We sell tin toys to adult collectors and want a wind-up tin drummer robot for next season: a walking robot with a drum, a cymbal and a small radar dish on its head.
We press and head small metal parts on our own lines and assemble by hand.

1. Wound with a loose key from its right side, it marches over a flat table, beats the cymbal with the right stick and the drum with the left, and turns the dish.
2. One winding gives at least 20 steps of each foot and 20 beats on each instrument, over at least 12 seconds.
3. Each foot lifts clear of the table by at least 1 mm. The robot must not topple sideways while it stands on one foot.
4. The right arm rises at least 30 degrees between beats, with 1 N mm to spare at the shoulder.
5. It stands within 120 mm high, 80 mm wide and 75 mm deep, with the arms and the dish in any position.
6. It weighs no more than 85 g without the key.
7. A key forced on past the end of winding with 0.1 N m must break nothing.
8. It lasts 1,000 full windings in dry rooms.
9. The casing is gold and red, the dish and cymbal are bright metal, and no screw heads show. The face must be readable without printing, because we can't get printed sheet.
10. We don't weld or solder, and we don't want to start for this product.
11. We plan 30,000 a year. Works cost, with assembly and key, should stay under 6 euros.

# The design

**What one winding has to pay for**

I start with the work. At the limit of 85 g the robot weighs 0.83 N. If each leg rides on an eccentric with 1.2 mm of throw, lifting the body takes 0.83 × 1.2 = 1.0 N mm at the crank. The right arm needs about 2 N mm at its shoulder for its own weight and the spring that throws it. The left needs about half that, because it swings level.

One spring should do all of it. A second one for the arms would need its own arbor, ratchet and keyhole, and the cost aim has no room for them. The main wheel has 48 teeth and drives two pinions of 10, one on the crankshaft and one on the camshaft, so both turn 4.8 times as fast. Seen from the main wheel, the legs take 4.8 N mm, the right arm 1.8 and the left 0.6. I nearly double the sum for friction and get 13 N mm, which is an estimate until a motor runs.

The mainspring is hard strip, 5.5 × 0.15 mm and 845 mm long. It gives 206,000 × 5.5 × 0.15³ / 12 × 2π / 845 = 2.4 N mm a turn. After 10.5 turns it is solid, at 25 N mm and about 1,200 MPa. It stops driving at 13 N mm, with 5.5 turns still in it, so 5 turns do work: 5 × 4.8 = 24 steps of each foot. Strip of 0.2 mm would be more than twice as stiff, but the same turns would strain it to 1,600 MPa, and I want 1,000 windings.

**Marching without falling over**

Shuffling feet with one-way rollers would be simple, but they never leave the table. I hang each leg plate on its eccentric and let a slot near its top slide on the camshaft, 17.5 mm above the crank. The foot then runs round an oval 2.4 mm high and 2 × 1.2 × 42.2 / 17.5 = 5.8 mm long, with the camshaft 42.2 mm up at mid-step. The eccentrics stand opposed.

On one foot, the robot's middle lies outside that foot's shell. So each sole has two prongs that reach 4.8 mm past the middle, with studs 3.3 mm past it. The other sole has prongs in the same places. They pass over, beside and under each other as the feet go round: when level they are 5.8 mm apart, and they are only 3 mm wide.

**Two instruments, two directions of swing**

A drum that faced forward would have its head 32 mm ahead of the shoulder, and the left stick would have to reach round it. I set the drum edge-on against the belly, with a head to each side and the cymbal on top. The left arm swings about an upright pin toward the left head. The right arm swings up and down.

Cranks could move both arms, but a crank holds the stick against the cymbal and chokes it. A snail cam draws each arm back and lets it go, and a small wire spring throws it. The tip lands while the follower is still 0.4 mm clear of the cam. One degree later a lug of the frame stops the right arm. The sticks are close-wound wire, so the brass tips whip into the hit. The right cam rises from 1.6 to 6.6 mm, which swings its 7.2 mm lever through 38 degrees.

**Tempo and dish**

A fan could hold the speed down, but the fastest shaft here makes only 9 turns a second, and a small fan needs several times that and more wheels. A rocking pallet works at this speed. A six-tooth star passes it 9 × 6 = 54 times a second at 2 crank turns a second, and a bob on the pallet sets the tempo.

The camshaft drives a third shaft one to one. This carries the left arm's cam and a crown wheel, which turns the dish's stalk twice per beat. The stalk runs in two bearings only, a foot in the frame and a hole in the head's dome. The head sits on tabs with play, so a third close bearing would bind.

**Pieces and processes**

The motor sits between two stamped 0.5 mm steel plates, 11.2 mm apart, and reaches up through the neck. In each plate, the holes for all level shafts are pierced in one stroke, so the centres repeat. Steel shafts of 1.5 mm run oiled in 1.6 mm holes.

Cost decides the gears. A stamped wheel with a cut pinion is two pieces and a join on every shaft; moulded in acetal it is one. The main wheel stays steel, because the ratchet's fingers push on its spokes. With 0.03 N m on it, a little above the solid spring, the tooth force is 30 / 9.6 = 3.1 N. The acetal pinion is 3.4 mm wide under a 0.8 mm wheel, so more than the wheel's width helps to carry it.

Crankshaft, camshaft and crown shaft are one headed part. Flats at their ends time the steps and both beats, because eccentrics and cams have D-shaped bores. The two step gears, two eccentrics, two legs and two arm springs are also alike.

The casing is DC01 sheet, 0.2 mm thick and 0.28 mm in the body's sides, where a hand grips it. Two drawn half bodies would each be 20 mm deep with nearly sharp corners, which asks for many draws. I fold a front and a back and close them with two flanged sides. The rounder shells are drawn: cap, ears, arms, feet and drum. So is the face, over a block, and its goggles, nose and mouth are embossed, to read without print. The casing is tinned and lacquered after pressing.

Folded tabs hold the casing, with no screws, welds or solder. Arm plates are riveted on squares. There are no catalogue parts: springs and mouldings are made to our drawings. There are no cables.

**Putting it together**

Wheels go on their shafts first. The stalk's pinion and the shafts go into the right plate, and the left plate closes over them. Then come legs, eccentrics, cams and arm levers. The body's back and front close round the motor, and the head goes on. The stalk is turned until its flat drops into the pinion, then pressed home. The sides lock the body. The bare arm plates are riveted over a split anvil that takes the thrust behind the collar, and their shells are tabbed on last. Service means opening tabs, which stand very few bends, so I treat the motor as closed for life.

**Check against the brief**

- Motions and loose key: met in the layout.
- Steps and beats: 24 by working, to be tested, since the 13 N mm is an estimate.
- Running time: about 16 seconds estimated, to be tested.
- Foot lift: 2.2 mm after play in the eyes; side play takes some off the outer edge, to be tested.
- Balance: the middle lies 3.3 mm inside the studs; to be tested with the arms beating.
- Right arm: 38 degrees, met. The spare 1 N mm costs 0.9 N mm at the main wheel, 1.6 with friction, and leaves about 21 beats; to be tested.
- Size: 108 high, about 70 wide with the left arm fully out, about 67 deep with the dish turned to the back. Met.
- Mass: about 73 g estimated, to be weighed.
- Forced key: the arbor's 2.4 mm square sees 100 / (0.208 × 2.4³) = 35 MPa, where soft steel bears over 100 in shear. The spring's hook pulls 100 / 6.7 = 15 N, which loads its bend with about 15 × 0.75 = 11 N mm; the solid strip bears 25. Both hold; the spring's inner wrap and the key's folded shank are to be tested.
- 1,000 windings: to be tested.
- Colours and no screw heads: met. Face: the goggles rise 0.5 mm and the mouth 0.6 mm; whether they read under lacquer is to be judged on a pressed sample. No welding or soldering: met.
- Volume: met in the choice of processes, all of which suit 30,000 a year.
- Cost: not costed. Tabs, one-piece gears and repeated parts serve it, but material, pressing and heading, bought springs and mouldings, coating and assembly time must be added up against the 6 euros before release.

Some weak spots remain. Just over half the spring's turns never do work. The tempo falls to about half as the spring runs down. Lacquer may crack where tabs are folded after coating; this stays open until lacquered tabs have been folded on trial, and if they crack, the lacquer must be a more flexible one. Moulded bores scatter by more than their 0.03 mm of interference, so the long shafts are knurled at both ends to keep cams and eccentrics on. The wheels' seats need a knurl too, and their grip a torque test with the widest bores.

design.py (build123d, millimetres) builds the pieces and their assembly, and ends with product, the parts list, where each made piece names the folder of its shop programs. Its other words: bodies: what moves as one, the first standing still; joins: how the copies of a body hold; joints: a tree, each at 0 in the pose drawn; flexible: thin and springy; stops: copies that meet at the end of a range; loops: pins that close a linkage; couples: gears, screws, belts and cables; followers: pushed along until they touch; springs: their two ends; order: each copy with the way it comes from, and how far; show: about six seconds of the product at work; set: formed after fitting; along: threaded on before the wire is fixed; beside: lies by the product; pushed: stays until it is moved on; bends: pressed aside as the other moves; yearly: how many are made in a year; spec: the ratings, loads, sizes and flows of such a product. Part 1 of 3:

FILE: design.py
"""Wind-up tin drummer robot: one spring works the legs, both arms and the dish. x is its left, y its back, z up."""
from math import acos, asin, atan2, cos, degrees, hypot, pi, radians, sin, sqrt, tan

from build123d import *


# Sheet and tab joints
TIN = 0.2  # tinplate of the casing
SIDE_T = 0.28  # the sides, by which it is gripped
PLATE = 0.5  # motor frame and legs
PLATE_BEND = 0.4
TAB_W, TAB_FOLD, SHORT_FOLD, PLATE_FOLD, SLOT_PLAY = 2.0, 1.5, 1.2, 2.0, 0.15
EMBOSS_R = 0.5
SKIRT = 3.0  # the forms of drawn shells run on below the rim, where the tabs are cut from

# Body, from the middle of its underside
BODY_Z, BODY_W, BODY_H = 19.7, 41.0, 41.3
BELLY_Y, BELLY_Z, CREASE_Z = -20.5, 5.5, 22.6
CHEST_Y, APRON_Y = -11.5, -16.0
BACK_Y = 11.5  # flat back
BODY_BEND = 0.6
RIM_W, TONGUE_W, RIM_RELIEF = 2.3, 3.4, 0.15
SLIT_L, SLIT_W, SIDE_TAB_W, SIDE_TAB_L, SIDE_TAB_ANGLE = 2.1, 1.0, 0.8, 1.3, 120  # each tab swings down through its slit and hooks under the panel
PANEL_H, PANEL_TOP = 0.6, 2.4
METER_W, METER_L = 15.2, 10.6
GRILLE_X, GRILLE_W, GRILLE_L = 12.7, 3.9, 15.0
KEEL_W, KEEL_DROP, KEEL_SLIT = 12.0, 2.0, 0.5
SEAM_Y, LEG_HOLE_Y, LEG_HOLE_X = 1.4, -13.8, 15.9  # underside
HATCH_W, HATCH_D = 23.0, 15.6  # the motor passes up into the neck
KEYHOLE_D, SHOULDER_HOLE_D, PIN_SLOT_Y, PIN_SLOT_W = 5.8, 4.4, (-2.4, 4.6), 4.8  # openings of the sides
CHEST, BELLY, APRON, UNDER, BACK, TOP = range(6)
# Each side is locked by tabs; places are measured along the panels, clockwise as seen from the key
SIDE_TABS = {CHEST: (4.6, 15.4), BELLY: (7.2,), APRON: (3.6,), UNDER: (22.0,), BACK: (7.0, 38.6), TOP: (4.5,)}
SIDE_TONGUES = {CHEST: (6.1, 13.9), BELLY: (8.7, 16.5)}

# Neck, head, cap and ears
NECK_W, NECK_D, NECK_H, NECK_R = 26.0, 19.0, 3.1, 0.6
NECK_TAB_X, NECK_TAB_Y = 7.0, 4.5
HEAD_W, HEAD_D, HEAD_H, HEAD_R, CHIN = 29.2, 23.2, 21.9, 0.7, 1.3
BROW_L, CHIN_L, HEAD_TAB_Z = 2.8, 4.2, (5.0, 17.5)
TEMPLE_LIP = 0.9  # the sides turn in under the cap's rim and close the seam
RELIEF_H, RELIEF_SLOPE, RELIEF_BLEND = 0.5, 35, 1.0
GOGGLE_W, GOGGLE_Z, GOGGLE_H, GOGGLE_BAND, GOGGLE_R, LENS_R = 24.2, 8.3, 12.0, 2.8, 1.3, 0.6
NOTCH_W, NOTCH_H, BRIDGE_W, BRIDGE_H = 5.6, 2.7, 8.2, 4.0
MOUTH_L, MOUTH_W, MOUTH_Z, MOUTH_H = 22.6, 2.6, 4.8, 0.6  # a narrow straight bar with a round crown
NOSE_W, NOSE_Z, NOSE_H, NOSE_RISE, NOSE_CORNER = 6.0, 6.7, 2.9, 0.15, 0.5  # barely raised, above the bar
CAP_W, CAP_D, CAP_H, CAP_R, CAP_CORNER = 28.6, 22.2, 1.6, 0.7, 1.2
CAP_TAB_X, CAP_TAB_W = 6.5, 3.0
CAP_TAB_ANGLE = 70  # pushed over through the open chin, before the neck is on
DOME_D, DOME_H, DOME_BLEND, DOME_HOLE_D = 19.8, 5.0, 0.8, 1.8
EAR_Z, EAR_D, EAR_H, EAR_R, EAR_DOME_D, EAR_DOME_H, EAR_TAB_W = 11.2, 12.0, 3.4, 0.8, 9.4, 2.5, 1.6

# Dish
DISH_L, DISH_W, DISH_T, DISH_SAG, DISH_FLAT_D = 29.5, 17.0, 0.3, 2.4, 5.2
DISH_RISE, DISH_ROLL, DISH_AZIMUTH = 30, 30, -6
WINDOW_W, WINDOW_R = 2.7, 0.6
WINDOWS = [(2.55, (2.8, 1.3), (6.3, 6.1)), (6.95, (1.3, 1.3), (5.9, 5.2))]  # middle; foot and top of the inner and the outer side
PEEP_X, PEEP_Y, PEEP_R = (10.5, 12.9), (0.7, 3.7), 0.3
STALK_D, STALK_KNEE_Z, STALK_BEND, STALK_REACH = 1.6, 93.9, 2.5, 10.4
STALK_FLAT, STALK_FLAT_L, STALK_GRIP = 0.55, 4.2, 0.9  # the flat drives the stalk; its pinion grips only the very end, so that 25 N press it home
HUB_D, HUB_L, HUB_NECK_D, HUB_RIM_D, HUB_RIM_H, HUB_CUP_D, HUB_CUP_H = 4.6, 2.6, 3.0, 4.6, 0.6, 2.8, 0.4

# Drum and cymbal
DRUM_D, DRUM_W, DRUM_Z, DRUM_R, LID_H = 25.6, 10.0, 33.0, 1.0, 2.6
DRUM_TAB_WAYS = (0, 120, 240)
DRUM_TAB_X, DRUM_TAB_Z, DRUM_TAB_W = -1.0, 3.6, 2.5  # lugs of the belly
CYMBAL_D, CYMBAL_T, CYMBAL_TILT, CYMBAL_UP = 25.2, 0.3, 9, 4.1
CONE_D, CONE_TOP_D, CONE_H = 19.2, 6.4, 4.1
POST_D, POST_FLANGE_D, POST_FLANGE_H, POST_HEAD_D, POST_HEAD_H = 2.0, 4.4, 0.7, 3.0, 0.5
POST_HOLE_D, CYMBAL_HOLE_D = POST_D + 0.05, POST_D + 0.3  # the cymbal is loose on its post
KNOB_D, KNOB_H, KNOB_DOME, KNOB_BORE = 6.0, 4.0, 1.5, 2.4
CYMBAL_SPRING_D, CYMBAL_WIRE, CYMBAL_COILS, CYMBAL_SPRING_FREE = 3.2, 0.3, 8, 8.6  # under the cone

# Arms, in their own plane from the shoulder: forward and up
SHOULDER = (1.5, 45.8)
RIGHT_ARM_X, LEFT_ARM_X, ARM_PLATE, ARM_H, ARM_EDGE = 22.6, 24.2, 0.4, 6.2, 1.2
SHOULDER_D, ELBOW, ELBOW_D, HAND, HAND_D = 14.5, (13.5, -16.5), 13.0, (28.5, -8.0), 11.5
UPPER_ARM_W, FOREARM_W, WAIST_R, LIMB_H, HAND_H = 9.6, 8.2, 3.0, 4.6, 4.9
SHOULDER_TAB_WAY, ELBOW_TAB_WAY, FOREARM_TAB_AT, CLAW_TAB_W = 95, 255, 8.8, 1.6
CLAW_L, CLAW_GAP, CLAW_NOTCH, CLAW_R, CLAW_TIP_R = 7.0, 3.4, 1.3, 2.3, 1.5
RECESS_RIM, RECESS_H, RECESS_RUN, RECESS_R, PALM_W = 2.0, 0.7, 1.0, 0.8, 4.4  # shoulder, elbow and the middle of the claw are sunk
STICK_AT, COLLAR_H = (HAND[0] + 2.0, HAND[1]), 0.5
STICK_TILT, STICK_SEAT_W, STICK_SEAT_L = 14, 4.4, 2.9  # the right stick is set up toward the cymbal on a bent seat
STICK_D, STICK_WIRE, STICK_PITCH = 2.4, 0.4, 0.42
STICK_TAIL = 2.8  # the wire's end lies across the collar inside the hand, so that the stick can't be pulled or screwed out
TIP_L, TIP_D, TIP_COLLAR_D, TIP_COLLAR_L, TIP_DOME_H, TIP_RIM_R = 5.6, 5.7, 3.9, 2.2, 1.7, 0.2  # a collar flares out to a sharp rim under a low dome
TIP_BORE = 3.4
RIGHT_REACH, LEFT_REACH = 19.1, 14.7
RIGHT_ARM_REST, LEFT_ARM_IN, LEFT_ARM_POSE = 22.1, -8.5, 16
# Each arm plate is radially riveted on a square, against a collar; a split anvil closes round the shank between side and collar and takes the thrust
ARM_COLLAR_D, ARM_COLLAR_L = 4.0, 0.7
ARM_SQUARE, RIVET_D, RIVET_H = 2.0, 3.2, 0.5

# Legs, from the floor under the leg's middle
LEG_X, LEG_D, LEG_OUT, LEG_FLANGE, COVER_EDGE = 6.3, 9.0, 15.3, 10.2, 8.8
COVER_Z, COVER_TAB_Z, COVER_WINDOW, COVER_LIP_W = (3.8, 20.1), (6.5, 17.4), (7.8, 9.4), 5.0  # ends, tabs, their windows and the lips that seat on the leg
LEG_FLANGE_TOP = 31.0  # the flanges stiffen the leg up past its eye
FOOT_X, FOOT_W, FOOT_L, FOOT_H, FOOT_CORNER, FOOT_R = 7.3, 14.0, 29.8, 7.9, 4.2, 3.0
FOOT_LEAN_OUT, FOOT_LEAN_IN, FOOT_LEAN_END = 1.6, 0.3, 2.4
SOLE_RIM, PRONG_Y, PRONG_W, PRONG_OVER, STUD_D = 0.45, 9.4, 3.0, 4.8, 0.6

# Motor, from the winding arbor
ARBOR = (0.6, 34.6)
FRAME_IN, END_PLAY, RUN_GAP, FOLDED_PLAY = 5.6, 0.1, 0.2, 0.6
SHAFT_D, SHAFT_L, SHAFT_PLAY, LEAD_IN = 1.5, 18.8, 0.1, 0.2
# Wheels are pressed up to a shaft's collar, rings up to the end of its flat, eccentrics and cams to the floor of their bores.
# The flats of all three shafts face the back when the plates are closed: that times the steps and both beats
SHAFT_FLAT, SHAFT_COLLAR_D, SHAFT_COLLAR_L = 0.5, 2.4, 0.6
TIGHT, SNUG = 0.06, 0.015  # interference of metal on a knurl or a coil, and on plain wire that a crimp holds
ACETAL_STRAIN, BORE_DRAFT = 0.02, 0.5  # on the wire, above which a knurl's crests stand, and only under a wheel's full disc
MODULE, BACKLASH, SHIFT = 0.4, 0.1, 0.35
MAIN_TEETH, PINION_TEETH, WHEEL_TEETH, ESCAPE_TEETH, CROWN_TEETH, STALK_TEETH = 48, 10, 36, 8, 24, 12
PINION_ANGLE, ESCAPE_ANGLE, PALLET_ANGLE = 49, 134, 105
MAIN_X, MAIN_T, PINION_X, STAR_X = 0.6, 0.8, 0.2, (1.75, 3.25)
WHEEL_X = (3.6, 5.0)  # the shaft's collar holds each large wheel's back 0.6 off the frame, which leaves room for the gate's vestige
GEAR_HUB_D, STOUT_HUB_D, HUB_DRAFT = 3.2, 3.4, 0.6
ESCAPE_HUB_D = 3.8  # its end stands out round the shaft's collar, and takes the gate there
# The dish runs in two bearings only, the pinion's foot and the dome; the pinion hangs by its collar in a wide hole of the top spacer
FOOT_PIVOT_D, FOOT_PIVOT_L, STALK_PINION_W, BARREL_D, BARREL_PLAY, THRUST_D, THRUST_T = 2.0, 1.3, 3.0, 5.9, 0.9, 8.2, 0.9
STALK_FLOOR, FUNNEL_D, FUNNEL_L, KEEPER_W, KEEPER_END = 2.2, 4.2, 4.0, 6.0, 2.6
CROWN_R, CROWN_TOOTH_W = (4.7, 5.5), (0.9, 0.22)
STAR_TEETH, STAR_D, STAR_ROOT_D, STAR_R, ESCAPE_SHAFT_D, ESCAPE_COLLAR_D = 6, 10.4, 6.1, 0.3, 1.0, 1.8  # diameters to the unrounded corners
# The noses reach 0.6 into the star, which forces the pallet through 6.5 degrees each way
PALLET_SPAN, PALLET_T, PALLET_ARCH, PALLET_BACK_D, PALLET_POSE, PALLET_SWING = 7.4, 1.2, 5.3, 5.6, 2, 12
PALLET_NOSE, PALLET_NOSE_R, PALLET_NOSE_WAY, PALLET_WEDGE = 4.8, 0.5, 134, 35
# The pallet's bob sets the tempo: 2 crank turns a second, falling to 1, for about 16 seconds
BOB_D, BOB_REACH, BOB_WAY, BOB_KNEE, BOB_STEM_W = 6.0, 13.5, 137, (7.0, 150), 2.4
# The arbor's outer square takes the key's socket, its inner one spring and ratchet; between them it is round
SQUARE, SQUARE_L, POINT_D, POINT_L, ARBOR_END = 2.4, 9.0, 1.3, 1.5, -19.5
ARBOR_D, CORE_SQUARE, JOURNAL_D, ARBOR_COLLAR_D = 3.0, 3.0, 3.8, 5.0
# The mainspring gives 2.4 N mm a turn and is solid after 10.5 turns, at 25 N mm and 1200 MPa; the train stalls at about 13 N mm, so 5 turns do work
SPRING_W, SPRING_T, SPRING_TURNS, SPRING_X, SPRING_BEND = 5.5, 0.15, 10.5, -2.75, 0.75
SPRING_EXIT_BEND = 1.1  # the wrap's fourth corner is wider, and leads the strip out past its own end
SPRING_CORE_R, SPRING_FIRST_R, SPRING_PITCH, SPRING_HALF_TURNS = 2.15, 2.55, 0.26, 48  # it lies run down, with 4 turns left in it and an even pitch
# Four fingers on six windows click every 30 degrees, and two opposite ones hold
RATCHET_D, RATCHET_T, FINGERS, FINGER_R, FINGER_W, FINGER_L, FINGER_TIP, TOE_L, TOE_BEND = 17.2, 0.15, 4, 5.1, 1.8, 6.2, -1.6, 2.6, 12
SPOKES, SPOKE_W, SPOKE_R = 6, 1.1, (3.6, 6.8)
STAKE_W, STAKE_H, STAKE_L = 1.2, 0.25, 0.3
THROW, ECCENTRIC_D, ECCENTRIC_FLANGE_D, ECCENTRIC_FLANGE_T, ECCENTRIC_L = 1.2, 5.6, 7.2, 1.1, 4.1
RING_WEB, RING_T = 1.05, 0.8
CAM_RISE, CAM_UNDERCUT, CAM_PAST_DROP, CAM_WALL = 280, 12, 40, 1.1
CYMBAL_CAM, CYMBAL_CAM_W, DRUM_CAM, DRUM_CAM_W, DRUM_CAM_X = (1.6, 6.6), 3.4, (1.6, 5.8), 4.4, 6.6
CAM_RELIEF = 0.4  # each tip meets its instrument before the follower meets the cam's base
LEVER_L, LEVER_T, LEVER_X, LEVER_NOSE_R, LEVER_BOSS_D, LEVER_SQUARE, TAIL_L, TAIL_W = 7.2, 0.8, -8.0, 0.4, 4.0, 1.5, 8.3, 2.4
STOP_R, STOP_W, STOP_PAST = 7.3, 2.3, 1  # a lug of the frame takes the right arm's blow, one degree after the tip has met the cymbal
ARM_SHAFT_D, STOUT_SHAFT_D = 2.0, 2.6
PIVOT_X, ROCKER_T, ROCKER_W, ROCKER_WEB, ROCKER_Z, ROCKER_REACH, ROCKER_NOSE_R = 16.4, 0.6, 4.4, 2.7, 40.0, 9.1, 0.8
PIN_HEAD_D, PIN_HEAD_H = 3.8, 0.8
ARM_WIRE, ARM_COIL_R, ARM_COILS, ARM_COIL_PITCH, ARM_PRELOAD, COIL_PLAY = 0.25, 1.3, 5, 0.3, 45, 0.4
LONG_LEG, SHORT_LEG, HOOK_L, HOOK_BEND, HOOK_HOLE, LONG_LEG_WAY, SHORT_LEG_WAY = 12.0, 4.0, 3.0, 1.2, 0.8, 142, 266
FRAME_FRONT, FRAME_TOP, FRAME_NECK_W, FRAME_FLOOR, FRAME_SHOULDER, FRAME_MARGIN = -17.9, 33.7, 12.0, -13.1, 25.3, 1.1
SPACER_W, FRONT_SPACER_Z, REAR_SPACER_Y, MOUNT_Z = 4.0, -8.3, 6.5, (-10.0, 23.6)
GUARD_R, LUG_W, ANCHOR_Y, ANCHOR_W, STEP_Z = 10.05, 3.0, 5.6, 4.0, 24.05
# Place and diameter of the holes that lighten the left and the right plate
LEFT_HOLES = [((-7.5, 0), 8.5), ((4.0, -7.0), 8.5), ((6.0, 2.0), 6.0), ((-6.0, 15.5), 7.0), ((-0.6, 27.6), 7.5), ((-0.6, 6.0), 5.5)]
RIGHT_HOLES = [((-5.0, 15.2), 7.0), ((6.2, -6.5), 6.0), ((-2.0, 5.8), 5.5)]
STEP_W, STEP_END, SEAT_END, FRAME_KEEL_L = 3.6, 1.8, -13.0, 11.0

# Key
KEY_T, KEY_BEND, KEY_SEAM, SHANK_L, SOCKET = 0.8, 0.4, 0.05, 24.0, 2.55
BOW_D, BOW_PITCH, BOW_HOLE_D, BOW_NECK, BOW_WAIST, WING_ROOT = 12.6, 16.4, 6.5, 10.0, 14.2, 5.6
KEY_AT = (-3, 56)  # it lies behind the robot


def polar(r, angle, about=(0, 0)):
    return about[0] + r * cos(radians(angle)), about[1] + r * sin(radians(angle))


def bearing(a, b):
    """The direction from a to b, in degrees."""
    return degrees(atan2(b[1] - a[1], b[0] - a[0]))


def inset(points, by, closed=True):
    """The line that runs `by` to the left of the one through points."""
    out = []
    for k, p in enumerate(points):
        before = bearing(points[k - 1], p) if closed or k else bearing(p, points[1])
        after = bearing(p, points[(k + 1) % len(points)]) if closed or k < len(points) - 1 else before
        turn = (after - before + 180) % 360 - 180
        out.append(polar(by / cos(radians(turn / 2)), before + turn / 2 + 90, p))
    return out


# Places that follow from the sizes
PROFILE = [(CHEST_Y, BODY_H), (BELLY_Y, CREASE_Z), (BELLY_Y, BELLY_Z), (APRON_Y, 0), (BACK_Y, 0), (BACK_Y, BODY_H)]
WRAP = inset(PROFILE, 1.5 * TIN)
WRAP_X = BODY_W / 2 - SIDE_T - BODY_BEND
SLOT_X = BODY_W / 2 - RIM_W - SLOT_PLAY - SIDE_T
NECK_Z = BODY_Z + BODY_H - TIN
HEAD_Z = NECK_Z + NECK_H
DRUM_Y = BELLY_Y - DRUM_D / 2
FRAME_OUT, FRAME_MID, HUB_X = FRAME_IN + PLATE, FRAME_IN + PLATE / 2, FRAME_IN - END_PLAY
FRAME_BACK = BACK_Y - 2 * TIN - ARBOR[0]
FOLD = PLATE_BEND + PLATE / 2
CRANK = polar(MODULE * (MAIN_TEETH + PINION_TEETH) / 2, 180 + PINION_ANGLE)
CAMSHAFT = (CRANK[0], -CRANK[1])
CROWN = (-ARBOR[0], CAMSHAFT[1] + sqrt((MODULE * WHEEL_TEETH) ** 2 - (CAMSHAFT[0] + ARBOR[0]) ** 2))
ESCAPE = polar(MODULE * (WHEEL_TEETH + ESCAPE_TEETH) / 2, ESCAPE_ANGLE, CRANK)
PALLET = polar(PALLET_SPAN, PALLET_ANGLE, ESCAPE)
ARM_AXIS = (SHOULDER[0] - ARBOR[0], SHOULDER[1] - ARBOR[1])
LEG_Y = ARBOR[0] + CRANK[0]
ROCKER_H = ARBOR[1] + CROWN[1] - ROCKER_Z
BRACKET_Z = [ROCKER_Z - ARBOR[1] + z for z in (-(ROCKER_T + PLATE) / 2, ROCKER_H + (ROCKER_T + PLATE) / 2 + FOLDED_PLAY)]
COLLAR_X, SHEAVE_X, FLAT_X = SHAFT_COLLAR_L - HUB_X, FRAME_OUT + RUN_GAP, LEG_X + PLATE + RUN_GAP
END_KNURL_X = (FLAT_X + LEAD_IN, SHAFT_L / 2 - LEAD_IN)  # a fine straight knurl keeps eccentrics and cams on; its crests, 1.57 across, pass the frame's holes
PINION_Z = ARBOR[1] + STEP_Z + PLATE / 2 + 2 * RUN_GAP - FOOT_PIVOT_L
STALK_Z = PINION_Z + STALK_FLOOR
CYMBAL_SEAT = CYMBAL_UP + CONE_H
SOLE_TOP = TIN + PLATE
SIDE, FRONT = Plane.YZ, Plane.XZ


# Sketches and features that several pieces share
def outline(corners):
    """A sketch through corners (x, y) or (x, y, radius)."""
    area = sum(a[0] * b[1] - a[1] * b[0] for a, b in zip(corners, corners[1:] + corners[:1]))
    with BuildSketch() as sketch:
        Polygon(*[c[:2] for c in corners[:: 1 if area > 0 else -1]], align=None)
        for x, y, radius in [c for c in corners if len(c) > 2]:
            fillet(sketch.vertices().sort_by_distance((x, y, 0))[0], radius)
    return sketch.sketch


def box(x0, x1, y0, y1, radius=0):
    return outline([(x, y, radius) if radius else (x, y) for x, y in ((x0, y0), (x1, y0), (x1, y1), (x0, y1))])


def discs(d, *centres):
    with BuildSketch() as sketch:
        with Locations(*centres or [(0, 0)]):
            Circle(d / 2)
    return sketch.sketch


def slot(at, across, along):
    return box(at[0] - across / 2, at[0] + across / 2, at[1] - along / 2, at[1] + along / 2)


def strip(line, t, r):
    """Sheet of thickness t seen on edge, along a middle line, bent with inside radius r."""
    left, right = inset(line, t / 2, False), inset(line, -t / 2, False)
    for k in range(1, len(line) - 1):
        to_left = (bearing(line[k], line[k + 1]) - bearing(line[k - 1], line[k])) % 360 < 180
        left[k], right[k] = (*left[k], r if to_left else r + t), (*right[k], r + t if to_left else r)
    return outline(right + left[::-1])


def pad(sketch, start, end, plane=Plane.XY, mode=Mode.ADD):
    """Extrudes a sketch between two heights above a plane."""
    extrude(plane.offset(start) * sketch, amount=end - start, dir=plane.z_dir, mode=mode)


def pierce(sketch, start, end, plane=Plane.XY):
    pad(sketch, start, end, plane, Mode.SUBTRACT)


def spin(corners):
    """Revolves a half section (radius, height) about z."""
    revolve(FRONT * outline(corners), Axis.Z)


def fold(root, along, toward, width, line, t, r):
    """A bent strip that grows from the middle of a sheet's edge; its line counts along the sheet, then toward the fold."""
    plane = Plane(origin=root, x_dir=along, z_dir=Vector(along).cross(Vector(toward)))
    pad(strip([(-t / 2, 0), *line], t, r), -width / 2, width / 2, plane)


def tab(root, along, toward, through, blank, width=TAB_W, t=TIN, length=TAB_FOLD, angle=90):
    """A tab that passes through a sheet and is folded over behind it; straight in the blank."""
    rise, r = through + t / 2, max(SLOT_PLAY, t / 2)
    straight = rise + length - (2 * tan(radians(angle / 2)) - radians(angle)) * (r + t / 2)
    fold(root, along, toward, width, [(straight, 0)] if blank else [(rise, 0), polar(length, angle, (rise, 0))], t, r)


def tab_slot(at, upright=True, width=TAB_W, t=TIN):
    sizes = (t + 2 * SLOT_PLAY, width + 2 * SLOT_PLAY)
    return slot(at, *(sizes if upright else sizes[::-1]))


def emboss(plane, w, l, h, t, r=EMBOSS_R):
    """A raised field with a flat top of w x l and walls at 45 degrees, on the face that the plane lies in."""
    for drop, mode in ((0, Mode.ADD), (t, Mode.SUBTRACT)):
        field = [discs(w + 2 * g) if r == w / 2 else box(-w / 2 - g, w / 2 + g, -l / 2 - g, l / 2 + g, r + g) for g in (h, 0)]
        loft([plane.offset(z - drop) * f for z, f in zip((0, h), field)], ruled=True, mode=mode)


def dome(d, h, base):
    """The half section of a spherical cap of width d and height h that stands on z = base."""
    radius = (d * d / 4 + h * h) / (2 * h)
    with BuildSketch(FRONT) as section:
        with Locations((0, base + h - radius)):
            Circle(radius)
        with Locations((0, base)):
            Rectangle(d, 2 * h, align=Align.MIN, mode=Mode.INTERSECT)
    return section.sketch


def dome_inside(d, h, wall):
    """Width and height of a dome's inside, over a base that lies one wall lower."""
    radius = (d * d / 4 + h * h) / (2 * h) - wall
    return 2 * sqrt(h * (2 * radius - h)), h


def mirrored(piece, plane):
    with BuildPart() as part:
        mirror(piece, about=plane)
    return part.part


# Body
def panel(k, depth=TIN):
    """The plane of one of the body's six panels: x across, y along it from its first corner, z outward."""
    way = bearing(PROFILE[k], PROFILE[(k + 1) % 6])
    return Plane(origin=(0, *polar(depth, way + 90, PROFILE[k])), x_dir=(-1, 0, 0), z_dir=(0, *polar(1, way - 90)))


def pierce_side_slots(*panels):
    for k in panels:
        for s in SIDE_TABS[k]:
            for side in (-1, 1):
                pierce(tab_slot((side * SLOT_X, s), t=SIDE_T), -2 * TIN, TIN, panel(k))
                x0, x1 = sorted((side * SLOT_X, side * (SLOT_X - SLIT_L)))
                pierce(outline([(x, s + y * SLIT_W / 2, *[0.4] * (abs(x) < SLOT_X)) for x, y in ((x0, -1), (x1, -1), (x1, 1), (x0, 1))]), -2 * TIN, TIN, panel(k))


def pierce_hatch(way):
    pierce(slot((0, 0), HATCH_W, HATCH_D), BODY_H - 1, BODY_H)
    for side in (-1, 1):
        pierce(tab_slot((side * (NECK_W - TIN) / 2, way * NECK_TAB_Y)), BODY_H - 1, BODY_H)


def chest_fields():
    """Plane, width, length and height of each raised field: meters, two grilles, and the drum's seat."""
    fields = [(CHEST, 0, PANEL_TOP + METER_L / 2, METER_W, METER_L, PANEL_H)]
    fields += [(CHEST, x, PANEL_TOP + GRILLE_L / 2, GRILLE_W, GRILLE_L, PANEL_H) for x in (-GRILLE_X, GRILLE_X)]
    fields += [(BELLY, -DRUM_TAB_X, BODY_Z + CREASE_Z - DRUM_Z, DRUM_W / 2, DRUM_TAB_W, TIN)]
    return [(Plane(panel(k).location * Pos(x, s)), w, l, h) for k, x, s, w, l, h in fields]


def make_body_front(blank=False, embossed=True):
    apron = bearing(WRAP[2], WRAP[3])
    keel_z = WRAP[3][1] - KEEL_DROP - TIN
    knee = polar((WRAP[2][1] - keel_z) / -sin(radians(apron)), apron, WRAP[2])
    apron_l = hypot(APRON_Y - BELLY_Y, BELLY_Z)
    lean = degrees(asin(DRUM_TAB_Z / (DRUM_D / 2)))
    reach = DRUM_D / 2 + 1.5 * TIN - sqrt((DRUM_D / 2 - 1.6 * TIN) ** 2 - DRUM_TAB_Z**2)
    with BuildPart() as part:
        pad(strip([(0, WRAP[0][1]), *WRAP[:4], (SEAM_Y, WRAP[3][1])], TIN, BODY_BEND), -WRAP_X, WRAP_X, SIDE)
        pierce(box(-LEG_HOLE_X, LEG_HOLE_X, LEG_HOLE_Y, SEAM_Y), -1, 1)
        # The keel runs on from the apron, under the crank wheel
        pierce(box(-KEEL_W / 2 - KEEL_SLIT, KEEL_W / 2 + KEEL_SLIT, apron_l - 1, 2 * apron_l), -4, 1, panel(APRON))
        pad(strip([polar(2, apron, WRAP[2]), knee, (SEAM_Y - 0.6, keel_z)], TIN, BODY_BEND), -KEEL_W / 2, KEEL_W / 2, SIDE)
        pierce_hatch(-1)
        pierce_side_slots(CHEST, BELLY, APRON)
        for way in (-1, 1):  # two lanced lugs carry the drum
            z = DRUM_Z - BODY_Z + way * (DRUM_TAB_Z - TIN - TIN / 2)
            pierce(slot((DRUM_TAB_X, z + way * 1.5), DRUM_TAB_W + 1, 3.4), -BELLY_Y - 1, -BELLY_Y, FRONT)
            end = [(1.5 * TIN, reach + TAB_FOLD - 0.15)] if blank else [(1.5 * TIN, reach), polar(TAB_FOLD, 180 + lean, (1.5 * TIN, reach))]
            fold((DRUM_TAB_X, WRAP[1][0], z - way * TIN), (0, 0, way), (0, -1, 0), DRUM_TAB_W, [(2.5 * TIN, 0)] + [(u + TIN, v) for u, v in end], TIN, TIN)
        for plane, w, l, h in chest_fields() if embossed else ():
            emboss(plane, w, l, h, TIN)
    return part.part


def make_body_back():
    with BuildPart() as part:
        pad(strip([(SEAM_Y, WRAP[4][1]), WRAP[4], WRAP[5], (0, WRAP[5][1])], TIN, BODY_BEND), -WRAP_X, WRAP_X, SIDE)
        fold((0, SEAM_Y, WRAP[4][1]), (0, -1, 0), (0, 0, -1), KEEL_W, [(0.5, 0), (0.5, KEEL_DROP + 1.5 * TIN)], TIN, 2 * TIN)
        pierce_hatch(1)
        pierce_side_slots(UNDER, BACK, TOP)
        for x in (-FRAME_MID, FRAME_MID):
            for z in MOUNT_Z:
                pierce(tab_slot((x, ARBOR[1] + z - BODY_Z), t=PLATE), -BACK_Y, 1 - BACK_Y, FRONT)
    return part.part


def body_side(blank):
    """The left side, before its openings: a plate with six rims that lap over front and back."""
    corners = inset(PROFILE, BODY_BEND + TIN)
    face, bend = (BODY_W - SIDE_T) / 2, BODY_BEND + SIDE_T / 2
    hook = (SLOT_PLAY + SIDE_T / 2) * tan(radians(SIDE_TAB_ANGLE / 2))
    with BuildPart() as part:
        pad(outline(corners), face - SIDE_T / 2, face + SIDE_T / 2, SIDE)
        for k in range(6):
            a, b, rim = corners[k], corners[(k + 1) % 6], panel(k, TIN - SIDE_T / 2)
            width = hypot(b[0] - a[0], b[1] - a[1]) - 2 * RIM_RELIEF
            fold((face, (a[0] + b[0]) / 2, (a[1] + b[1]) / 2), rim.z_dir, (-1, 0, 0), width, [(bend, 0), (bend, RIM_W - SIDE_T / 2)], SIDE_T, BODY_BEND)
            if k in SIDE_TONGUES:
                (s0, s1), edge = SIDE_TONGUES[k], RIM_W - BODY_W / 2
                tip = TONGUE_W - BODY_W / 2
                pad(outline([(edge, s0), (tip, s0, 0.5), (tip, s1, 0.5), (edge, s1)]), -SIDE_T / 2, SIDE_T / 2, rim)
            for s in SIDE_TABS[k]:
                tab(rim.from_local_coords((RIM_W - BODY_W / 2, s)), (-1, 0, 0), -rim.z_dir, hook, blank, SIDE_TAB_W, SIDE_T, SIDE_TAB_L, SIDE_TAB_ANGLE)
    return part.part


def make_left_side(blank=False):
    with BuildPart() as part:
        add(body_side(blank))
        y, z, r = SHOULDER[0], SHOULDER[1] - BODY_Z, PIN_SLOT_W / 2
        pierce(box(y + PIN_SLOT_Y[0], y + PIN_SLOT_Y[1], z - r, z + r, r - 0.1), WRAP_X, BODY_W, SIDE)  # the shoulder pin swings in it
    return part.part


def make_right_side(blank=False):
    with BuildPart() as part:
        mirror(body_side(blank), about=SIDE)
        pierce(discs(KEYHOLE_D, (ARBOR[0], ARBOR[1] - BODY_Z)), -BODY_W, -WRAP_X, SIDE)
        pierce(discs(SHOULDER_HOLE_D, (SHOULDER[0], SHOULDER[1] - BODY_Z)), -BODY_W, -WRAP_X, SIDE)
    return part.part


# Head
def make_neck(blank=False):
    x, y = (NECK_W - TIN) / 2, (NECK_D - TIN) / 2
    with BuildPart() as part:
        pad(strip([(-0.05, y), (-x, y), (-x, -y), (x, -y), (x, y), (0.05, y)], TIN, NECK_R), 0, NECK_H)
        for i in (-1, 1):
            for j in (-1, 1):
                tab((i * x, j * NECK_TAB_Y, 0), (0, 0, -1), (i, 0, 0), TIN, blank)
                tab((i * NECK_TAB_X, j * y, NECK_H), (0, 0, 1), (0, -j, 0), TIN, blank, length=SHORT_FOLD)
    return part.part


def shrunk(corners, by):
    """An anticlockwise outline of corners (x, y, radius), moved inward; its arcs keep their centres."""
    convex = lambda k: (bearing(corners[k], corners[(k + 1) % len(corners)]) - bearing(corners[k - 1], corners[k])) % 360 < 180
    return outline([(*p, corners[k][2] + (-by if convex(k) else by)) for k, p in enumerate(inset(corners, by))])


def visor(w, z0, z1, notch_w, notch_h, r, apex_r):
    """An outline with a notch for the nose in its lower edge."""
    return [(-w / 2, z0, r), (-notch_w / 2, z0, r), (0, z0 + notch_h, apex_r), (notch_w / 2, z0, r), (w / 2, z0, r), (w / 2, z1, r), (-w / 2, z1, r)]


def relief(rim, h, wall, window=None, blend=0):
    """A field that rises by h from the face, with sloping walls."""
    root, by = FRONT.offset(HEAD_D / 2 - wall), wall * tan(radians(RELIEF_SLOPE / 2))
    field = shrunk(rim, by) - shrunk(window, -by) if window else shrunk(rim, by)
    with BuildPart() as raised:
        pad(field, 0, h, root)
        draft(raised.faces().filter_by(FRONT, reverse=True), root, 90 - RELIEF_SLOPE)
        if blend:
            fillet(raised.edges().group_by(Axis.Y)[0], blend - wall)
    return raised.part


def mouth_bar(wall):
    """A straight bead with a round crown and round ends."""
    crown = (MOUTH_W**2 / 4 + MOUTH_H**2) / (2 * MOUTH_H)
    with BuildPart() as bar:
        with BuildSketch(FRONT.offset(HEAD_D / 2 + MOUTH_H - crown)):
            with Locations((0, MOUTH_Z)):
                SlotCenterToCenter(MOUTH_L - MOUTH_W, 2 * (crown - wall))
            add(box(-MOUTH_L, MOUTH_L, MOUTH_Z, HEAD_H), mode=Mode.INTERSECT)
        revolve(axis=Axis((0, crown - MOUTH_H - HEAD_D / 2, MOUTH_Z), (1, 0, 0)), revolution_arc=180)
        split(bisect_by=FRONT.offset(HEAD_D / 2 - wall))
    return bar.part


def face_reliefs(wall):
    """Goggles, nose and mouth, as solids that stand on the face's outside, or on its inside at one wall."""
    top = GOGGLE_Z + GOGGLE_H
    goggles = visor(GOGGLE_W, GOGGLE_Z, top, NOTCH_W, NOTCH_H, GOGGLE_R, LENS_R)
    lens = visor(GOGGLE_W - 2 * GOGGLE_BAND, GOGGLE_Z + GOGGLE_BAND, top - GOGGLE_BAND, BRIDGE_W, BRIDGE_H, LENS_R, GOGGLE_R)
    nose = [(-NOSE_W / 2, NOSE_Z, NOSE_CORNER), (NOSE_W / 2, NOSE_Z, NOSE_CORNER), (0, NOSE_Z + NOSE_H, NOSE_CORNER)]
    return [relief(goggles, RELIEF_H, wall, lens, RELIEF_BLEND), relief(nose, NOSE_RISE, wall), mouth_bar(wall)]


def face_form(wall):
    """The plain head as a solid: its outside, or its inside at one wall."""
    x, y = HEAD_W / 2 - wall, HEAD_D / 2 - wall
    with BuildPart() as form:
        pad(box(-x, x, -y, HEAD_D), wall, HEAD_H - wall)
        chamfer(form.edges().group_by(Axis.Z)[0].sort_by(Axis.Y)[:3], CHIN - wall * (2 - sqrt(2)))
        fillet([e for e in form.edges() if e.center().Y < HEAD_D - 1], HEAD_R - wall)
    return form.part


def head_slots(way):
    """Sketch, heights and plane of the slots for the tabs of cap and neck, at the front or the back."""
    edge = CAP_D / 2 - TIN - SLOT_PLAY
    brow = [(slot((x, way * (edge + 0.6)), CAP_TAB_W + 2 * SLOT_PLAY, 1.2), HEAD_H - HEAD_R, HEAD_H + 1, Plane.XY) for x in (-CAP_TAB_X, CAP_TAB_X)]
    return brow + [(tab_slot((x, way * (NECK_D - TIN) / 2), False), -1, 1, Plane.XY) for x in (-NECK_TAB_X, NECK_TAB_X)]


def face_slots():
    ears = [(tab_slot((y, EAR_Z), width=EAR_TAB_W), -HEAD_W, HEAD_W, SIDE) for y in (-(EAR_D - TIN) / 2, (EAR_D - TIN) / 2)]
    return head_slots(-1) + ears


def make_head_front(blank=False, embossed=True):
    x, back = HEAD_W / 2, HEAD_D / 2 - TIN
    with BuildPart() as part:
        add(face_form(0))
        add(face_form(TIN), mode=Mode.SUBTRACT)
        pierce(box(-HEAD_W, HEAD_W, back, HEAD_W), -1, HEAD_H + 1)
        pierce(box(TEMPLE_LIP - x, x - TEMPLE_LIP, BROW_L - HEAD_D / 2, HEAD_W), HEAD_H - HEAD_R, HEAD_H + 1)
        pierce(box(CHIN + 0.3 - x, x - CHIN - 0.3, CHIN_L - HEAD_D / 2, HEAD_W), -1, 1)
        for cut in face_slots():
            pierce(*cut)
        for side in (-1, 1):
            for z in HEAD_TAB_Z:
                tab((side * (x - TIN / 2), back, z), (0, 1, 0), (-side, 0, 0), TIN, blank)
        if embossed:
            add(face_reliefs(0))
            add(face_reliefs(TIN), mode=Mode.SUBTRACT)
    return part.part


def make_head_back():
    x, y, r = HEAD_W / 2, (HEAD_D - TIN) / 2, HEAD_R - TIN
    with BuildPart() as part:
        pad(box(-x, x, CHIN, HEAD_H - HEAD_R), -HEAD_D / 2, TIN - HEAD_D / 2, FRONT)
        fold((0, y, HEAD_H - HEAD_R), (0, 0, 1), (0, -1, 0), HEAD_W - 2 * (TEMPLE_LIP + SLOT_PLAY), [(r + TIN / 2, 0), (r + TIN / 2, BROW_L)], TIN, r)
        fold((0, y, CHIN), (0, 0, -1), (0, -1, 0), HEAD_W - 2 * CHIN - 1, [(CHIN - TIN / 2, 0), (CHIN - TIN / 2, CHIN_L)], TIN, CHIN - TIN)
        for cut in head_slots(1):
            pierce(*cut)
        for side in (-1, 1):
            for z in HEAD_TAB_Z:
                pierce(slot((side * x, z), 2 * (TIN + SLOT_PLAY), TAB_W + 2 * SLOT_PLAY), -HEAD_D, 0, FRONT)
    return part.part


def drawn(form, tabs, blank, through, angle=90):
    """A drawn shell whose rim lies on z = 0, with tabs (place, the way it folds, width) that run on from its wall."""
    add(form(0))
    add(form(TIN), mode=Mode.SUBTRACT)
    reach = through + TAB_FOLD - TIN / 2
    with BuildPart(mode=Mode.PRIVATE) as scrap:
        pad(slot((0, 0), 100, 100), -10, 0)
        for at, way, width in tabs if blank else ():
            pierce(slot((0, 0), 2, width), -reach, 0, Plane(origin=(*at, 0), x_dir=(*polar(1, way), 0), z_dir=(0, 0, 1)))
    add(scrap.part, mode=Mode.SUBTRACT)
    for at, way, width in () if blank else tabs:
        tab((*at, 0), (0, 0, -1), (*polar(1, way), 0), through, False, width, angle=angle)


def cap_form(wall):
    with BuildPart() as form:
        pad(box(wall - CAP_W / 2, CAP_W / 2 - wall, wall - CAP_D / 2, CAP_D / 2 - wall, CAP_CORNER - wall), -SKIRT, CAP_H - wall)
        fillet(form.edges().group_by(Axis.Z)[-1], CAP_R - wall)
        revolve(dome(*dome_inside(DOME_D, DOME_H, wall), CAP_H - wall), Axis.Z)
        fillet(form.edges().filter_by(GeomType.CIRCLE).sort_by(SortBy.LENGTH)[-1], DOME_BLEND + wall)
    return form.part


def make_cap(blank=False):
    with BuildPart() as part:
        drawn(cap_form, [((x, j * (CAP_D - TIN) / 2), -j * 90, CAP_TAB_W) for x in (-CAP_TAB_X, CAP_TAB_X) for j in (-1, 1)], blank, TIN, CAP_TAB_ANGLE)
        pierce(discs(DOME_HOLE_D), 0, CAP_H + DOME_H + 1)
    return part.part


def ear_form(wall):
    with BuildPart() as form:
        spin([(0, -SKIRT), (EAR_D / 2 - wall, -SKIRT), (EAR_D / 2 - wall, EAR_H - wall, EAR_R - wall), (0, EAR_H - wall)])
        revolve(dome(*dome_inside(EAR_DOME_D, EAR_DOME_H, wall), EAR_H - wall), Axis.Z)
    return form.part


def make_ear(blank=False):
    with BuildPart() as part:
        drawn(ear_form, [(polar((EAR_D - TIN) / 2, a), a + 180, EAR_TAB_W) for a in (0, 180)], blank, TIN)
    return part.part


def dish_form(wall):
    """What lies behind the dish's hollow face (wall = DISH_T: behind its back)."""
    flat, rim = DISH_FLAT_D / 2, DISH_L / 2 + 2
    radius = ((DISH_L / 2 - flat) ** 2 + DISH_SAG**2) / (2 * DISH_SAG)
    with BuildPart() as form:
        with BuildSketch(FRONT):
            add(box(0, rim, -SKIRT, 2 * DISH_SAG))
            add(box(0, flat, -wall, 2 * DISH_SAG), mode=Mode.SUBTRACT)
            with Locations((flat, radius)):
                add(discs(2 * (radius + wall)) & box(0, radius, -2 * radius, 0), mode=Mode.SUBTRACT)
        revolve(axis=Axis.Z)
    return form.part


def dish_windows():
    """Corners of the eight windows and four small triangles."""
    w, r = WINDOW_W / 2, WINDOW_R
    quarter = [[(x - w, foot[0], r), (x + w, foot[1], r), (x + w, top[1], r), (x - w, top[0], r)] for x, foot, top in WINDOWS]
    quarter.append([(PEEP_X[i], PEEP_Y[j], PEEP_R) for i, j in ((0, 0), (1, 0), (0, 1))])
    return [[(i * x, j * y, radius) for x, y, radius in window] for window in quarter for i in (-1, 1) for j in (-1, 1)]


def make_dish():
    with BuildPart() as part:
        add(dish_form(0))
        add(dish_form(DISH_T), mode=Mode.SUBTRACT)
        with BuildSketch(Plane.XY.offset(-1)):
            Ellipse(DISH_L / 2, DISH_W / 2)
            Circle(HUB_NECK_D / 2, mode=Mode.SUBTRACT)
            for window in dish_windows():
                add(outline(window), mode=Mode.SUBTRACT)
        extrude(amount=2 * DISH_SAG, mode=Mode.INTERSECT)
    return part.part


def make_dish_hub(blank=False):
    """One stroke rolls its neck over the dish and crimps its bore on the stalk."""
    bore, neck, back = (STALK_D + (SHAFT_PLAY / 2 if blank else -SNUG)) / 2, HUB_NECK_D / 2, -DISH_T - HUB_L
    cup = HUB_CUP_H * (HUB_CUP_D / 2 - bore) * (HUB_CUP_D / 2 + 2 * bore) / 3
    rise = (HUB_RIM_H * ((HUB_RIM_D / 2) ** 2 - bore**2) - cup) / (neck**2 - bore**2)
    end = [(neck, rise), (bore, rise)] if blank else [(neck, 0), (HUB_RIM_D / 2, 0), (HUB_RIM_D / 2, HUB_RIM_H, 0.5), (HUB_CUP_D / 2, HUB_RIM_H, 0.4), (bore, HUB_RIM_H - HUB_CUP_H)]
    with BuildPart() as part:
        spin([(bore, back + LEAD_IN), (bore + LEAD_IN, back), (HUB_D / 2, back, 0.3), (HUB_D / 2, -DISH_T), (neck, -DISH_T), *end])
    return part.part


def make_stalk():
    """From its foot in the motor; the end leans toward -y."""
    knee = (0, STALK_KNEE_Z - STALK_Z)
    with BuildPart() as part:
        with BuildLine(SIDE):
            FilletPolyline((0, 0), knee, polar(STALK_REACH, 180 - DISH_RISE, knee), radius=STALK_BEND)
        with BuildSketch():
            Circle(STALK_D / 2)
        sweep()
        chamfer(part.edges().sort_by(Axis.Z)[0], LEAD_IN)
        pierce(box(STALK_FLAT, STALK_D, -STALK_D, STALK_D), 0, STALK_FLAT_L)
    return part.part


# Drum and cymbal
def drum_form(wall, d=DRUM_D, h=DRUM_W - DRUM_R + TIN, r=DRUM_R):
    with BuildPart() as form:
        spin([(0, -SKIRT), (d / 2 - wall, -SKIRT), (d / 2 - wall, h - wall, r - wall), (0, h - wall)])
    return form.part


def lid_form(wall):
    return drum_form(wall, DRUM_D + 2 * TIN, LID_H, DRUM_R - TIN)


DRUM_RIM_X = DRUM_W / 2 - DRUM_R + TIN


def drum_slots():
    """For the belly's lugs; the shell's x points to the front, its y up."""
    return [(slot((way * DRUM_TAB_Z, DRUM_RIM_X - DRUM_TAB_X), TIN + 0.4, DRUM_TAB_W + 2 * SLOT_PLAY), -DRUM_D, 0, SIDE) for way in (-1, 1)]


POST_PLANE = Plane(origin=(0, 0, DRUM_RIM_X), z_dir=(*polar(1, 90 - CYMBAL_TILT), 0))


def make_drum_shell(blank=False):
    with BuildPart() as part:
        drawn(drum_form, [(polar((DRUM_D - TIN) / 2, a), a + 180, TAB_W) for a in DRUM_TAB_WAYS], blank, DRUM_R - TIN)
        for cut in drum_slots():
            pierce(*cut)
        pierce(discs(POST_HOLE_D), 0, DRUM_D, POST_PLANE)
    return part.part


def lid_slots():
    window = box(DRUM_D / 2 - DRUM_R + TIN, DRUM_D / 2, -TAB_W / 2 - SLOT_PLAY, TAB_W / 2 + SLOT_PLAY)
    return [(Rot(0, 0, a) * window, LID_H - DRUM_R + TIN, LID_H + 1, Plane.XY) for a in DRUM_TAB_WAYS]


def make_drum_lid():
    with BuildPart() as part:
        drawn(lid_form, [], False, 0)
        for cut in lid_slots():
            pierce(*cut)
    return part.part


def cymbal_form(wall, rim=CYMBAL_D / 2 + 2):
    line = inset([(rim, 0), (CONE_D / 2, 0), (CONE_TOP_D / 2, CONE_H), (0, CONE_H)], wall, False)
    with BuildPart() as form:
        spin([(0, -SKIRT), (rim, -SKIRT), line[0], (*line[1], 1.2 + wall), (*line[2], 1.5 - wall), (0, CONE_H - wall)])
    return form.part


def make_cymbal():
    with BuildPart() as part:
        add(cymbal_form(0, CYMBAL_D / 2))
        add(cymbal_form(CYMBAL_T), mode=Mode.SUBTRACT)
        pierce(discs(CYMBAL_HOLE_D), 0, CONE_H + 1)
    return part.part


def make_cymbal_post(blank=False):
    """From the drum's skin; its tail is riveted inside the drum."""
    r, top, under = POST_D / 2, CYMBAL_SEAT + KNOB_BORE, -TIN - 0.08
    tail = under - POST_HEAD_H * (POST_HEAD_D / POST_D) ** 2 * 0.96
    end = [(0, tail), (r, tail)] if blank else [(0, under - POST_HEAD_H), (POST_HEAD_D / 2, under - POST_HEAD_H, 0.3), (POST_HEAD_D / 2, under), (r, under)]
    with BuildPart() as part:
        spin([*end, (r, 0), (POST_FLANGE_D / 2, 0), (POST_FLANGE_D / 2, POST_FLANGE_H, 0.3), (r, POST_FLANGE_H), (r, top - LEAD_IN), (r - LEAD_IN, top), (0, top)])
    return part.part


def make_cymbal_knob():
    bore = (POST_D - TIGHT) / 2
    with BuildPart() as part:
        spin([(0, KNOB_BORE), (bore, KNOB_BORE), (bore, LEAD_IN), (bore + LEAD_IN, 0), (KNOB_D / 2, 0, 0.3), (KNOB_D / 2, KNOB_H - KNOB_DOME, 1.2), (1.1, KNOB_H, 2), (0, KNOB_H)])
    return part.part


CYMBAL_SPRING_L = CYMBAL_SEAT - CYMBAL_T - POST_FLANGE_H


def make_cymbal_spring():
    with BuildPart() as part:
        pad(discs(CYMBAL_SPRING_D), 0, CYMBAL_SPRING_L)
        pierce(discs(CYMBAL_SPRING_D - 2 * CYMBAL_WIRE), 0, CYMBAL_SPRING_L)
    return part.part


# Arms: x forward, y up, z outward from the face on which the shell stands
def arm_sketches(wall):
    """Shoulder, elbow, claw and the waisted limb that joins them, each with its height."""
    r, gap, tip = HAND_D / 2 - wall, CLAW_GAP / 2 + wall, CLAW_L - wall
    half = [(-r, -r, r - 0.1), (tip, -r, CLAW_R - wall), (tip, -gap - 0.6, CLAW_TIP_R - wall), (tip - CLAW_NOTCH, -gap + 0.5, 0.5 + wall)]
    claw = Pos(*HAND) * outline(half + [(x, -y, radius) for x, y, radius in half[::-1]])
    with BuildSketch() as limb:
        for at, d in (((0, 0), SHOULDER_D), (ELBOW, ELBOW_D), (HAND, HAND_D)):
            add(discs(d - 0.3 + 2 * WAIST_R, at))
        for a, b, w in (((0, 0), ELBOW, UPPER_ARM_W), (ELBOW, HAND, FOREARM_W)):
            add(strip([a, b], w + 2 * WAIST_R, 0))
        offset(amount=-WAIST_R - wall, mode=Mode.REPLACE)
    return [(discs(SHOULDER_D - 2 * wall), ARM_H), (discs(ELBOW_D - 2 * wall, ELBOW), ARM_H), (claw, HAND_H), (limb.sketch, LIMB_H)]

def recess(at, d, length, top, wall):
    """A round field of width d, sunk into a top face; with a length it runs on forward as a channel."""
    r = d / 2 + wall * RECESS_H / (RECESS_RUN + hypot(RECESS_H, RECESS_RUN))
    field = lambda r: outline([(-r, -r, r - 0.1), (length, -r), (length, r), (-r, r, r - 0.1)]) if length else discs(2 * r)
    loft([Pos(*at, top - wall + k * RECESS_H) * field(r + k * RECESS_RUN) for k in (-1, 1)], ruled=True, mode=Mode.SUBTRACT)
    if not length:
        rims = edges(Select.LAST).filter_by(GeomType.CIRCLE).sort_by(Axis.Z)
        fillet(rims[0], RECESS_R + wall)
        fillet(rims[-1], RECESS_R - wall)


ARM_RECESSES = [((0, 0), SHOULDER_D - 2 * RECESS_RIM, 0), (ELBOW, ELBOW_D - 2 * RECESS_RIM, 0), (HAND, PALM_W, 2 * CLAW_L), None]


def arm_form(wall):
    with BuildPart() as form:
        for (sketch, height), sunk in zip(arm_sketches(wall), ARM_RECESSES):
            with BuildPart():
                pad(sketch, -SKIRT, height - wall)
                fillet(edges().group_by(Axis.Z)[-1], ARM_EDGE - wall)
                if sunk:
                    recess(*sunk, height, wall)
    return form.part


FOREARM_WAY = bearing(ELBOW, HAND)
ARM_TABS = [
    (polar((SHOULDER_D - TIN) / 2, SHOULDER_TAB_WAY), SHOULDER_TAB_WAY + 180, TAB_W),
    (polar((ELBOW_D - TIN) / 2, ELBOW_TAB_WAY, ELBOW), ELBOW_TAB_WAY - 180, TAB_W),
    (polar((FOREARM_W - TIN) / 2, FOREARM_WAY + 90, polar(FOREARM_TAB_AT, FOREARM_WAY, ELBOW)), FOREARM_WAY - 90, TAB_W),
    ((HAND[0] + CLAW_L - CLAW_NOTCH - TIN / 2, HAND[1]), 180, CLAW_TAB_W),
]


def make_right_arm(blank=False):
    with BuildPart() as part:
        drawn(arm_form, ARM_TABS, blank, ARM_PLATE)
    return part.part


def make_left_arm(blank=False):
    return mirrored(make_right_arm(blank), Plane.XY)


def stick_seat(tilt):
    """The plane on which the stick's collar stands."""
    return Plane(Pos(STICK_AT[0], STICK_AT[1] - STICK_SEAT_L, -ARM_PLATE / 2) * Rot(tilt, 0, 0) * Pos(0, STICK_SEAT_L, ARM_PLATE / 2))


def arm_plate(tilt, collar):
    x, y = STICK_AT[0], STICK_AT[1] - STICK_SEAT_L
    with BuildPart() as part:
        with BuildSketch() as sketch:
            for piece, _ in arm_sketches(-0.1):
                add(piece)
            for at, way, width in ARM_TABS:
                add(Location(at, way) * box(-1, TIN / 2 + SLOT_PLAY + 0.1, -width / 2 - 0.2, width / 2 + 0.2), mode=Mode.SUBTRACT)
        extrude(sketch.sketch, amount=-ARM_PLATE)
        if tilt:
            pierce(box(x - STICK_SEAT_W / 2 - 0.45, x + STICK_SEAT_W / 2 + 0.45, y - 0.5, y + 2 * STICK_SEAT_L - 0.2), -ARM_PLATE, 0)
            fold((x, y - 0.5, -ARM_PLATE / 2), (0, 1, 0), (0, 0, 1), STICK_SEAT_W, [(0.5, 0), polar(2 * STICK_SEAT_L - 0.7, tilt, (0.5, 0))], ARM_PLATE, ARM_PLATE)
        pierce(slot((0, 0), ARM_SQUARE + 0.04, ARM_SQUARE + 0.04), -ARM_PLATE, 0)
        if collar:  # a drawn collar grips the stick
            pad(discs(STICK_D - TIGHT + ARM_PLATE), 0, COLLAR_H, stick_seat(tilt))
            pierce(discs(STICK_D - TIGHT), -ARM_PLATE, COLLAR_H, stick_seat(tilt))
    return part.part


def make_right_arm_plate(collar=True):
    return arm_plate(STICK_TILT, collar)


def make_left_arm_plate(collar=True):
    return mirrored(arm_plate(0, collar), Plane.XY)


def stick_length(reach):
    """Of the coil, from its tail on the collar to the floor of the tip."""
    return COLLAR_H + ARM_PLATE + reach - TIP_L + TIP_BORE


def make_stick(reach=RIGHT_REACH):
    """Close-wound wire, which whips into the hit; its tail lies on z = 0."""
    with BuildPart() as part:
        with BuildLine():
            coil = Helix(STICK_PITCH, stick_length(reach), (STICK_D - STICK_WIRE) / 2)
        root = Plane(origin=coil @ 0, z_dir=coil % 0)
        with BuildSketch(root):
            Circle(STICK_WIRE / 2)
        sweep(is_frenet=True)
        pad(discs(STICK_WIRE - 0.02), -STICK_TAIL, 0.05, root)
    return part.part


def make_short_stick():
    return make_stick(LEFT_REACH)


def make_stick_tip():
    """A mushroom: collar, flare and dome."""
    bore, collar, rim = (STICK_D - TIGHT) / 2, TIP_COLLAR_D / 2, TIP_L - TIP_DOME_H
    with BuildPart() as part:
        with BuildSketch(FRONT) as section:
            add(outline([(0, TIP_BORE), (bore, TIP_BORE), (bore, LEAD_IN), (bore + LEAD_IN, 0), (collar, 0, 0.2), (collar, TIP_COLLAR_L, 0.5), (TIP_D / 2, rim), (0, rim)]))
            add(FRONT.to_local_coords(dome(TIP_D, TIP_DOME_H, rim)))
            fillet(section.vertices().sort_by(Axis.X)[-1], TIP_RIM_R)
        revolve(axis=Axis.Z)
    return part.part


# Legs: x outward from the robot's middle
def foot_form(wall):
    x0, x1, y, top = FOOT_X + wall, FOOT_X + FOOT_W - wall, FOOT_L / 2 - wall, FOOT_H - wall
    lean = top / FOOT_H
    base = box(x0, x1, -y, y, FOOT_CORNER - wall)
    crown = box(x0 + lean * FOOT_LEAN_IN, x1 - lean * FOOT_LEAN_OUT, lean * FOOT_LEAN_END - y, y - lean * FOOT_LEAN_END, FOOT_CORNER - wall)
    with BuildPart() as form:
        loft([base, Pos(0, 0, top) * crown], ruled=True)
        fillet(form.edges().group_by(Axis.Z)[-1], FOOT_R - wall)
        pad(base, -SKIRT, 0)
    return form.part


FOOT_TABS = [((x, y), way, TAB_W) for x, way in ((FOOT_X + TIN / 2, 0), (FOOT_X + FOOT_W - TIN / 2, 180)) for y in (-PRONG_Y, PRONG_Y)]


def make_foot(blank=False):
    with BuildPart() as part:
        drawn(foot_form, FOOT_TABS, blank, PLATE)
        pierce(box(0, LEG_OUT + 0.1, -LEG_D / 2 - TIN - 0.1, LEG_D / 2 + TIN + 0.1, 0.4), -1, FOOT_H + 1)
    return part.part


LEG_STUDS = [(PRONG_W / 2 - PRONG_OVER, y) for y in (-PRONG_Y, PRONG_Y)]


def make_leg(studs=True):
    """Sole, prongs and leg in one stamping. Its eye rides on the eccentric and its slot on the camshaft."""
    eye, guide = ARBOR[1] + CRANK[1] - THROW, ARBOR[1] + CAMSHAFT[1]
    x, web, heel = LEG_X + PLATE / 2, LEG_D / 2 - PLATE - PLATE_BEND, FOOT_L / 2 + SOLE_RIM
    out, round_ = FOOT_X + FOOT_W + SOLE_RIM, FOOT_CORNER + SOLE_RIM
    a, b, knee = PRONG_Y - PRONG_W / 2, PRONG_Y + PRONG_W / 2, x + FOLD
    relief_cut = [(knee + 0.3, web), (knee + 0.3, web + 0.6), (LEG_X, web + 0.6)]
    prong = [(LEG_X, a, 0.5), (-PRONG_OVER, a, PRONG_W / 2 - 0.1), (-PRONG_OVER, b, PRONG_W / 2 - 0.1), (LEG_X + 0.2, b, 0.4)]
    half = relief_cut + prong + [(LEG_X + 0.9, heel, 3.6), (out, heel, round_)]
    blade = [(web, 1.5), (web, LEG_FLANGE_TOP + 1), (2.6, guide - 4), (2.6, guide + 2.8, 2.2)]
    with BuildPart() as part:
        for side, plane, start in ((half, Plane.XY, TIN), (blade, SIDE, LEG_X)):
            other = [(c[0], -c[1], *c[2:]) if plane == Plane.XY else (-c[0], *c[1:]) for c in side[::-1]]
            pad(outline(side + other), start, start + PLATE, plane)
        fold((knee + 0.3, 0, TIN + PLATE / 2), (-1, 0, 0), (0, 0, 1), 2 * web, [(FOLD + 0.3, 0), (FOLD + 0.3, 2)], PLATE, PLATE_BEND)
        for way in (-1, 1):
            fold((x, way * web, (COVER_Z[0] + LEG_FLANGE_TOP) / 2), (0, way, 0), (1, 0, 0), LEG_FLANGE_TOP - COVER_Z[0], [(FOLD, 0), (FOLD, LEG_FLANGE - x)], PLATE, PLATE_BEND)
        for z in COVER_TAB_Z:
            pierce(box(*COVER_WINDOW, z - TAB_W / 2 - SLOT_PLAY, z + TAB_W / 2 + SLOT_PLAY), -LEG_D, LEG_D, FRONT)
        for (tx, ty), way, _ in FOOT_TABS:
            pierce(slot((tx + (0.4 if way else 0), ty), PLATE + (0.85 if way else 0.05), TAB_W + 2 * SLOT_PLAY), 0, 1)
        pierce(discs(ECCENTRIC_D + 0.2, (0, eye)), LEG_X, LEG_X + PLATE, SIDE)
        with BuildSketch(SIDE.offset(LEG_X)):
            with Locations((0, guide - THROW)):
                SlotCenterToCenter(2 * THROW + 0.3, SHAFT_D + 0.15, rotation=90)
        extrude(amount=PLATE, mode=Mode.SUBTRACT)
        for at in LEG_STUDS if studs else ():  # level with the folded tabs under the sole
            emboss(Plane(origin=(*at, TIN), z_dir=(0, 0, -1)), STUD_D, STUD_D, TIN, PLATE, STUD_D / 2)
    return part.part


def make_leg_cover(blank=False):
    """A lip at each end seats on the leg's web; its tabs swing into the flanges' windows and bear on their outer edges."""
    x, y, root = LEG_OUT - TIN / 2, (LEG_D + TIN) / 2, COVER_WINDOW[1] + TIN / 2
    with BuildPart() as part:
        pad(strip([(COVER_EDGE, -y), (x, -y), (x, y), (COVER_EDGE, y)], TIN, 2 * TIN), *COVER_Z)
        for z, way in zip(COVER_Z, (-1, 1)):
            fold((x, 0, z), (0, 0, way), (-1, 0, 0), COVER_LIP_W, [(1.5 * TIN, 0), (1.5 * TIN, x - LEG_X - PLATE)], TIN, TIN)
        for z in COVER_TAB_Z:
            pierce(box(0, root, z - TAB_W / 2 - 0.5, z + TAB_W / 2 + 0.5), -LEG_D, LEG_D, FRONT)
            for way in (-1, 1):
                tab((root, way * y, z), (-1, 0, 0), (0, -way, 0), SLOT_PLAY + TIN / 2, blank, length=SHORT_FOLD)
    return part.part


# Motor frame: y and z from the arbor, x from the robot's middle
SPACERS = [((FRAME_FRONT, FRONT_SPACER_Z), 180, SPACER_W), ((REAR_SPACER_Y, FRAME_FLOOR), 270, SPACER_W), ((CROWN[0], FRAME_TOP), 90, FRAME_NECK_W - 2)]
